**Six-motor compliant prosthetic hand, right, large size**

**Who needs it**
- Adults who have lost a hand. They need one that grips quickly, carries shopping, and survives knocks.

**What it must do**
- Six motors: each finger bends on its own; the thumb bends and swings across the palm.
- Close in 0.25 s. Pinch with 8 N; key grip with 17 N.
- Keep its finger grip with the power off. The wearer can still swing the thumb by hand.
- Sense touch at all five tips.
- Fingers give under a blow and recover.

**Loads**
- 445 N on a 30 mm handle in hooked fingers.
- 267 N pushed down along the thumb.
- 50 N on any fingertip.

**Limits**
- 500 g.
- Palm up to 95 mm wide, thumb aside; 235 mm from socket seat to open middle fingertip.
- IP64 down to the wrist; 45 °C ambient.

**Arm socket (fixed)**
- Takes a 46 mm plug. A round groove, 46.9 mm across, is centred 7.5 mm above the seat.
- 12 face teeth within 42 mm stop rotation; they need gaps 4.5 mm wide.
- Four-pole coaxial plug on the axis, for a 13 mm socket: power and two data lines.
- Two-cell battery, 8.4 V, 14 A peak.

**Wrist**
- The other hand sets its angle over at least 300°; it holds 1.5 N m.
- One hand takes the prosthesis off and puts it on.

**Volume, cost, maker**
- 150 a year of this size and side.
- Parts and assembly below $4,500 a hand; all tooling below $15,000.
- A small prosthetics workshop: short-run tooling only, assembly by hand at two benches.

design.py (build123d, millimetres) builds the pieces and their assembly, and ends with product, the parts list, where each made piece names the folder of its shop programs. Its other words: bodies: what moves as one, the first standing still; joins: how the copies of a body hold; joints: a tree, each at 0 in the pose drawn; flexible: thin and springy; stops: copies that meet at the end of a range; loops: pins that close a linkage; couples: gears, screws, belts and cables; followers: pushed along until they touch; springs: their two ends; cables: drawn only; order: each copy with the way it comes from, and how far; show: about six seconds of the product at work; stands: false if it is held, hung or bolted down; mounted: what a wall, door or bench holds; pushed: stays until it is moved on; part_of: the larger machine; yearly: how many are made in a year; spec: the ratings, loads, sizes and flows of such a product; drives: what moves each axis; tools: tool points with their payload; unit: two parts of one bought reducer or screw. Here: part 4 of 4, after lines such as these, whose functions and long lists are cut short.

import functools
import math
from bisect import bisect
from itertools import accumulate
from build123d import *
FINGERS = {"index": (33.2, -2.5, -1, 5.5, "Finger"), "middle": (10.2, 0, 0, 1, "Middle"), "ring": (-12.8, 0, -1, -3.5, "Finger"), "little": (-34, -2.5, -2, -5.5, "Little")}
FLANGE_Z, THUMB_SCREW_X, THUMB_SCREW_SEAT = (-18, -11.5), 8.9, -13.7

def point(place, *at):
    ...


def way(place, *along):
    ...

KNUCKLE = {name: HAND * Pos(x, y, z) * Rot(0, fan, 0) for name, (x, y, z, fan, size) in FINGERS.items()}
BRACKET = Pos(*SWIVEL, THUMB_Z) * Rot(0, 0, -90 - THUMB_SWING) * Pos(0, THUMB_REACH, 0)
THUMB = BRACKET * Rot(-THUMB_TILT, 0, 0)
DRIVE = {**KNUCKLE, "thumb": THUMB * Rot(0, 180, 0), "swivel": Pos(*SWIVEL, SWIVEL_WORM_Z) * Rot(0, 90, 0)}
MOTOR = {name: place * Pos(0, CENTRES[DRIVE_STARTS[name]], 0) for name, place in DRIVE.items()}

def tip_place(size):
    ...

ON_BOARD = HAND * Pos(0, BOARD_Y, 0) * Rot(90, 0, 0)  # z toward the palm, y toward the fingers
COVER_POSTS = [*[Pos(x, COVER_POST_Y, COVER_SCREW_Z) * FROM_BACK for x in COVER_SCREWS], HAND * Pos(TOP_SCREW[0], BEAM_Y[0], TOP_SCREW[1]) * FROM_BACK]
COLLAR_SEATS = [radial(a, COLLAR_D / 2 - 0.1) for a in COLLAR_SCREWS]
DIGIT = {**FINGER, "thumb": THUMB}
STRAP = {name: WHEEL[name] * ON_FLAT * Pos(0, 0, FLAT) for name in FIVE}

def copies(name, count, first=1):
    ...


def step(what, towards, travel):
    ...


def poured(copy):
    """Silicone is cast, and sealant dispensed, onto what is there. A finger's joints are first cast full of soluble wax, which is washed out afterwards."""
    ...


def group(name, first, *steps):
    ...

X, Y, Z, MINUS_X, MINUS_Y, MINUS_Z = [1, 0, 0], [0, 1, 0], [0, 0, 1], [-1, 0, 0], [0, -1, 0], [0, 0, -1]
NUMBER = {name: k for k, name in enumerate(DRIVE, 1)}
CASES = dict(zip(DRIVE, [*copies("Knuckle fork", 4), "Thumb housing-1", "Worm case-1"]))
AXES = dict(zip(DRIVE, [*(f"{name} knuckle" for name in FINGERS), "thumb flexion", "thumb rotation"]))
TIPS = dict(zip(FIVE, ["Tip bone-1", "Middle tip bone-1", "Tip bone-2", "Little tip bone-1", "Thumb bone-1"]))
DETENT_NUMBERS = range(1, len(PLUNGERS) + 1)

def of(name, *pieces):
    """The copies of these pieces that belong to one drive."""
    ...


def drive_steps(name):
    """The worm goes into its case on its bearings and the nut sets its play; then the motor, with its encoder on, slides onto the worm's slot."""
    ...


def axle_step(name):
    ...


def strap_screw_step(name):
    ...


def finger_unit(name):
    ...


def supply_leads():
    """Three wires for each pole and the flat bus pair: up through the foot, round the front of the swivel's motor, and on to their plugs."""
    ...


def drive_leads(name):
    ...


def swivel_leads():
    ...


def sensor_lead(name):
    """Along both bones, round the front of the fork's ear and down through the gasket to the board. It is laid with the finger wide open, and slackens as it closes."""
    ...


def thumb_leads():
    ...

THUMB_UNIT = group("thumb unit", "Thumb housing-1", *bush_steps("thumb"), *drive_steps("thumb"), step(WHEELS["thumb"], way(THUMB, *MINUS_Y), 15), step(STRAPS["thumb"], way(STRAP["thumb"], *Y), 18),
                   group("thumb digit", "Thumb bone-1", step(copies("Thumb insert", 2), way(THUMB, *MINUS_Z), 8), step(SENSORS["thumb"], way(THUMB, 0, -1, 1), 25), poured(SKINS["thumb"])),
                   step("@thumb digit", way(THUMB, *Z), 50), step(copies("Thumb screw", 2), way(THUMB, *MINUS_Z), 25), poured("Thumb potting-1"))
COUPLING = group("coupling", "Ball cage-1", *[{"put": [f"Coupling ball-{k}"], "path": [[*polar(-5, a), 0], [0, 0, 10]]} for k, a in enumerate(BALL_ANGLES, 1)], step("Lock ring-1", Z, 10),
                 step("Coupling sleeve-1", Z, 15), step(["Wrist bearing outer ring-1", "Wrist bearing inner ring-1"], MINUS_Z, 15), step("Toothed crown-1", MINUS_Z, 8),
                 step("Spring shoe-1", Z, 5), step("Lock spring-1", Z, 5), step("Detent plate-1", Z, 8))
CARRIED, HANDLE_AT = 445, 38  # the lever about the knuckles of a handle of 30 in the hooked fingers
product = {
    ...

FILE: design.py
    # Supply rail: 6 to 12 V, 14 A peak, from the socket's battery through the coaxial socket and three AWG 20 wires and contacts a pole (4.7 A each) to the main board; the RS-485 pair has a plug of its own.
    # Motor rail: the supply behind a 12 A fuse and a TVS diode; one DRV8311 bridge (5 A), a DF65 plug (4 A) and three AWG 24 wires for each motor, which draws 1.8 A at its rated and 3.9 A at its peak torque, for a second or two.
    # Logic rail: 3.3 V, 0.6 A from a step-down converter; it feeds the controller, the radio, each encoder (five cores, SSI) and each touch sensor (four cores, I2C, an address for each digit).
    # There is no brake and no stop button: the single-start worms hold the grip without current, and the switch on the prosthetic socket cuts the supply.
    "cables": [*supply_leads(), *[one for name in FINGERS for one in (*drive_leads(name), sensor_lead(name))], *swivel_leads(), *thumb_leads()],
    "drives": [{"joint": AXES[name], "by": of(name, "Gear motor", "Motor rotor"), **({"rated": 0.25, "peak": 0.55, "speed": 1848} if name == "swivel" else {"rated": 0.6, "peak": 1.3, "speed": 462})} for name in DRIVE],
    "order": [
        {"put": ["Palm frame-1"]}, step(copies("Wrist insert", 4), MINUS_Z, 8), step(copies("Shell insert", 2), Y, 8), step("Case insert-1", Y, 15), poured("Palm seal-1"), step("Deck gasket-1", Z, 10),
        group("swivel drive", "Worm case-1", step("Case seal-1", way(MOTOR["swivel"], *Z), 20), *drive_steps("swivel")), step("@swivel drive", way(MOTOR["swivel"], *MINUS_Z), 65), step("Case screw-1", Y, 18),
        {"put": ["Swivel bush-1"], "path": [[0, 0, 5], [15, -20, 0]]}, {"put": ["Swivel bush-2"], "path": [[0, 0, -5], [15, -20, 0]]},
        step("Swivel wheel-1", MINUS_Y, 25), group("bracket", "Thumb bracket-1", step(copies("Anchor pin", 2), way(BRACKET, *X), 22)),
        step("@bracket", way(BRACKET, *Y), 30), step("Swivel shaft-1", MINUS_Z, 45), step(copies("Swivel pin", 2), way(BRACKET, *X), 11),
        *[one for name in FINGERS for one in (finger_unit(name), step(f"@{name} unit", way(KNUCKLE[name], *Z), 55), step(copies("Fork screw", 2, 2 * NUMBER[name] - 1), way(KNUCKLE[name], *MINUS_Y), 12))],
        step("Main board-1", way(ON_BOARD, *Z), 15), step(copies("Board screw", 4), way(ON_BOARD, *Z), 12),
        step("O-ring-1", MINUS_Z, 12), group("wrist", "Wrist body-1", step("Coaxial socket-1", MINUS_Z, 15), *[step([f"Plunger body-{k}", f"Plunger ball-{k}"], Z, 15) for k in DETENT_NUMBERS]), step("@wrist", MINUS_Z, 15),
        step(copies("Wrist screw", 4), MINUS_Z, 20), step("Ring screw-1", MINUS_Y, 8), step("Wrist collar-1", MINUS_Z, 25), *[step(f"Collar screw-{k}", way(place, *Z), 8) for k, place in enumerate(COLLAR_SEATS, 1)],
        COUPLING, step("@coupling", MINUS_Z, 15), step("Circlip-1", MINUS_Z, 8),
        THUMB_UNIT, step("@thumb unit", way(STRAP["thumb"], *MINUS_Y), 25), axle_step("thumb"), strap_screw_step("thumb"), poured("Palm potting-1"),
        # all leads are plugged into the board before the covers close
        group("palm cover", "Palm cover-1", poured("Palm pad-1"), *[step(f"Cover insert-{k}", way(post, *Z), 8) for k, post in enumerate(COVER_POSTS, 1)]), {"put": ["@palm cover"], "path": [[0, -12, 0], [-25, -40, 0]]},
        *[step(f"Cover screw-{k}", way(post, *Z), 45) for k, post in enumerate(COVER_POSTS, 1)],
        group("back shell", "Back shell-1", step(copies("Shell seal", 2), MINUS_Y, 8)), step("@back shell", Y, 45), step(copies("Shell screw", 2), Y, 15),
    ],
    "show": [
        {"move": {"thumb rotation": 35, "thumb flexion": 5}, "seconds": 0.6},
        {"move": {"index knuckle": 42}, "seconds": 0.7},
        {"move": {"index knuckle": 0, "thumb rotation": -45, "thumb flexion": -30}, "seconds": 1},
        {"move": {f"{name} knuckle": 72 for name in FINGERS}, "seconds": 1},
        {"move": {"thumb flexion": 25, "wrist": 45}, "seconds": 1},
        {"move": {**{f"{name} knuckle": 0 for name in FINGERS}, "thumb flexion": -10, "wrist": 0}, "seconds": 1.1},
        {"move": {"thumb rotation": 0, "thumb flexion": 0}, "seconds": 0.6},
    ],
    "tools": [{"on": TIPS[name], "at": point(DIGIT[name] * tip_place(size), 0, 0, 0), "payload_kg": kg} for name, size, kg in (("index", "Finger", 0.8), ("thumb", "Thumb", 1.7))],  # pinch and key grip
    "stands": False, "mounted": ["Ball cage-1"], "part_of": "prosthetic arm",
    "spec": {"grams": 500, "volts": 8.4, "ambient": 45, "ip": 64,
             "loads": [*[{"on": CASES[name], "newtons": CARRIED / len(FINGERS), "way": Z, "at": point(place, 0, 0, 0)} for name, place in KNUCKLE.items()],
                       *[{"joint": AXES[name], "newton_metres": CARRIED / len(FINGERS) * HANDLE_AT / 1000} for name in FINGERS],
                       {"on": "Thumb housing-1", "newtons": 267, "way": way(THUMB, *MINUS_Z), "at": point(THUMB, 0, 0, -FLANGE_Z[0])}]},
}
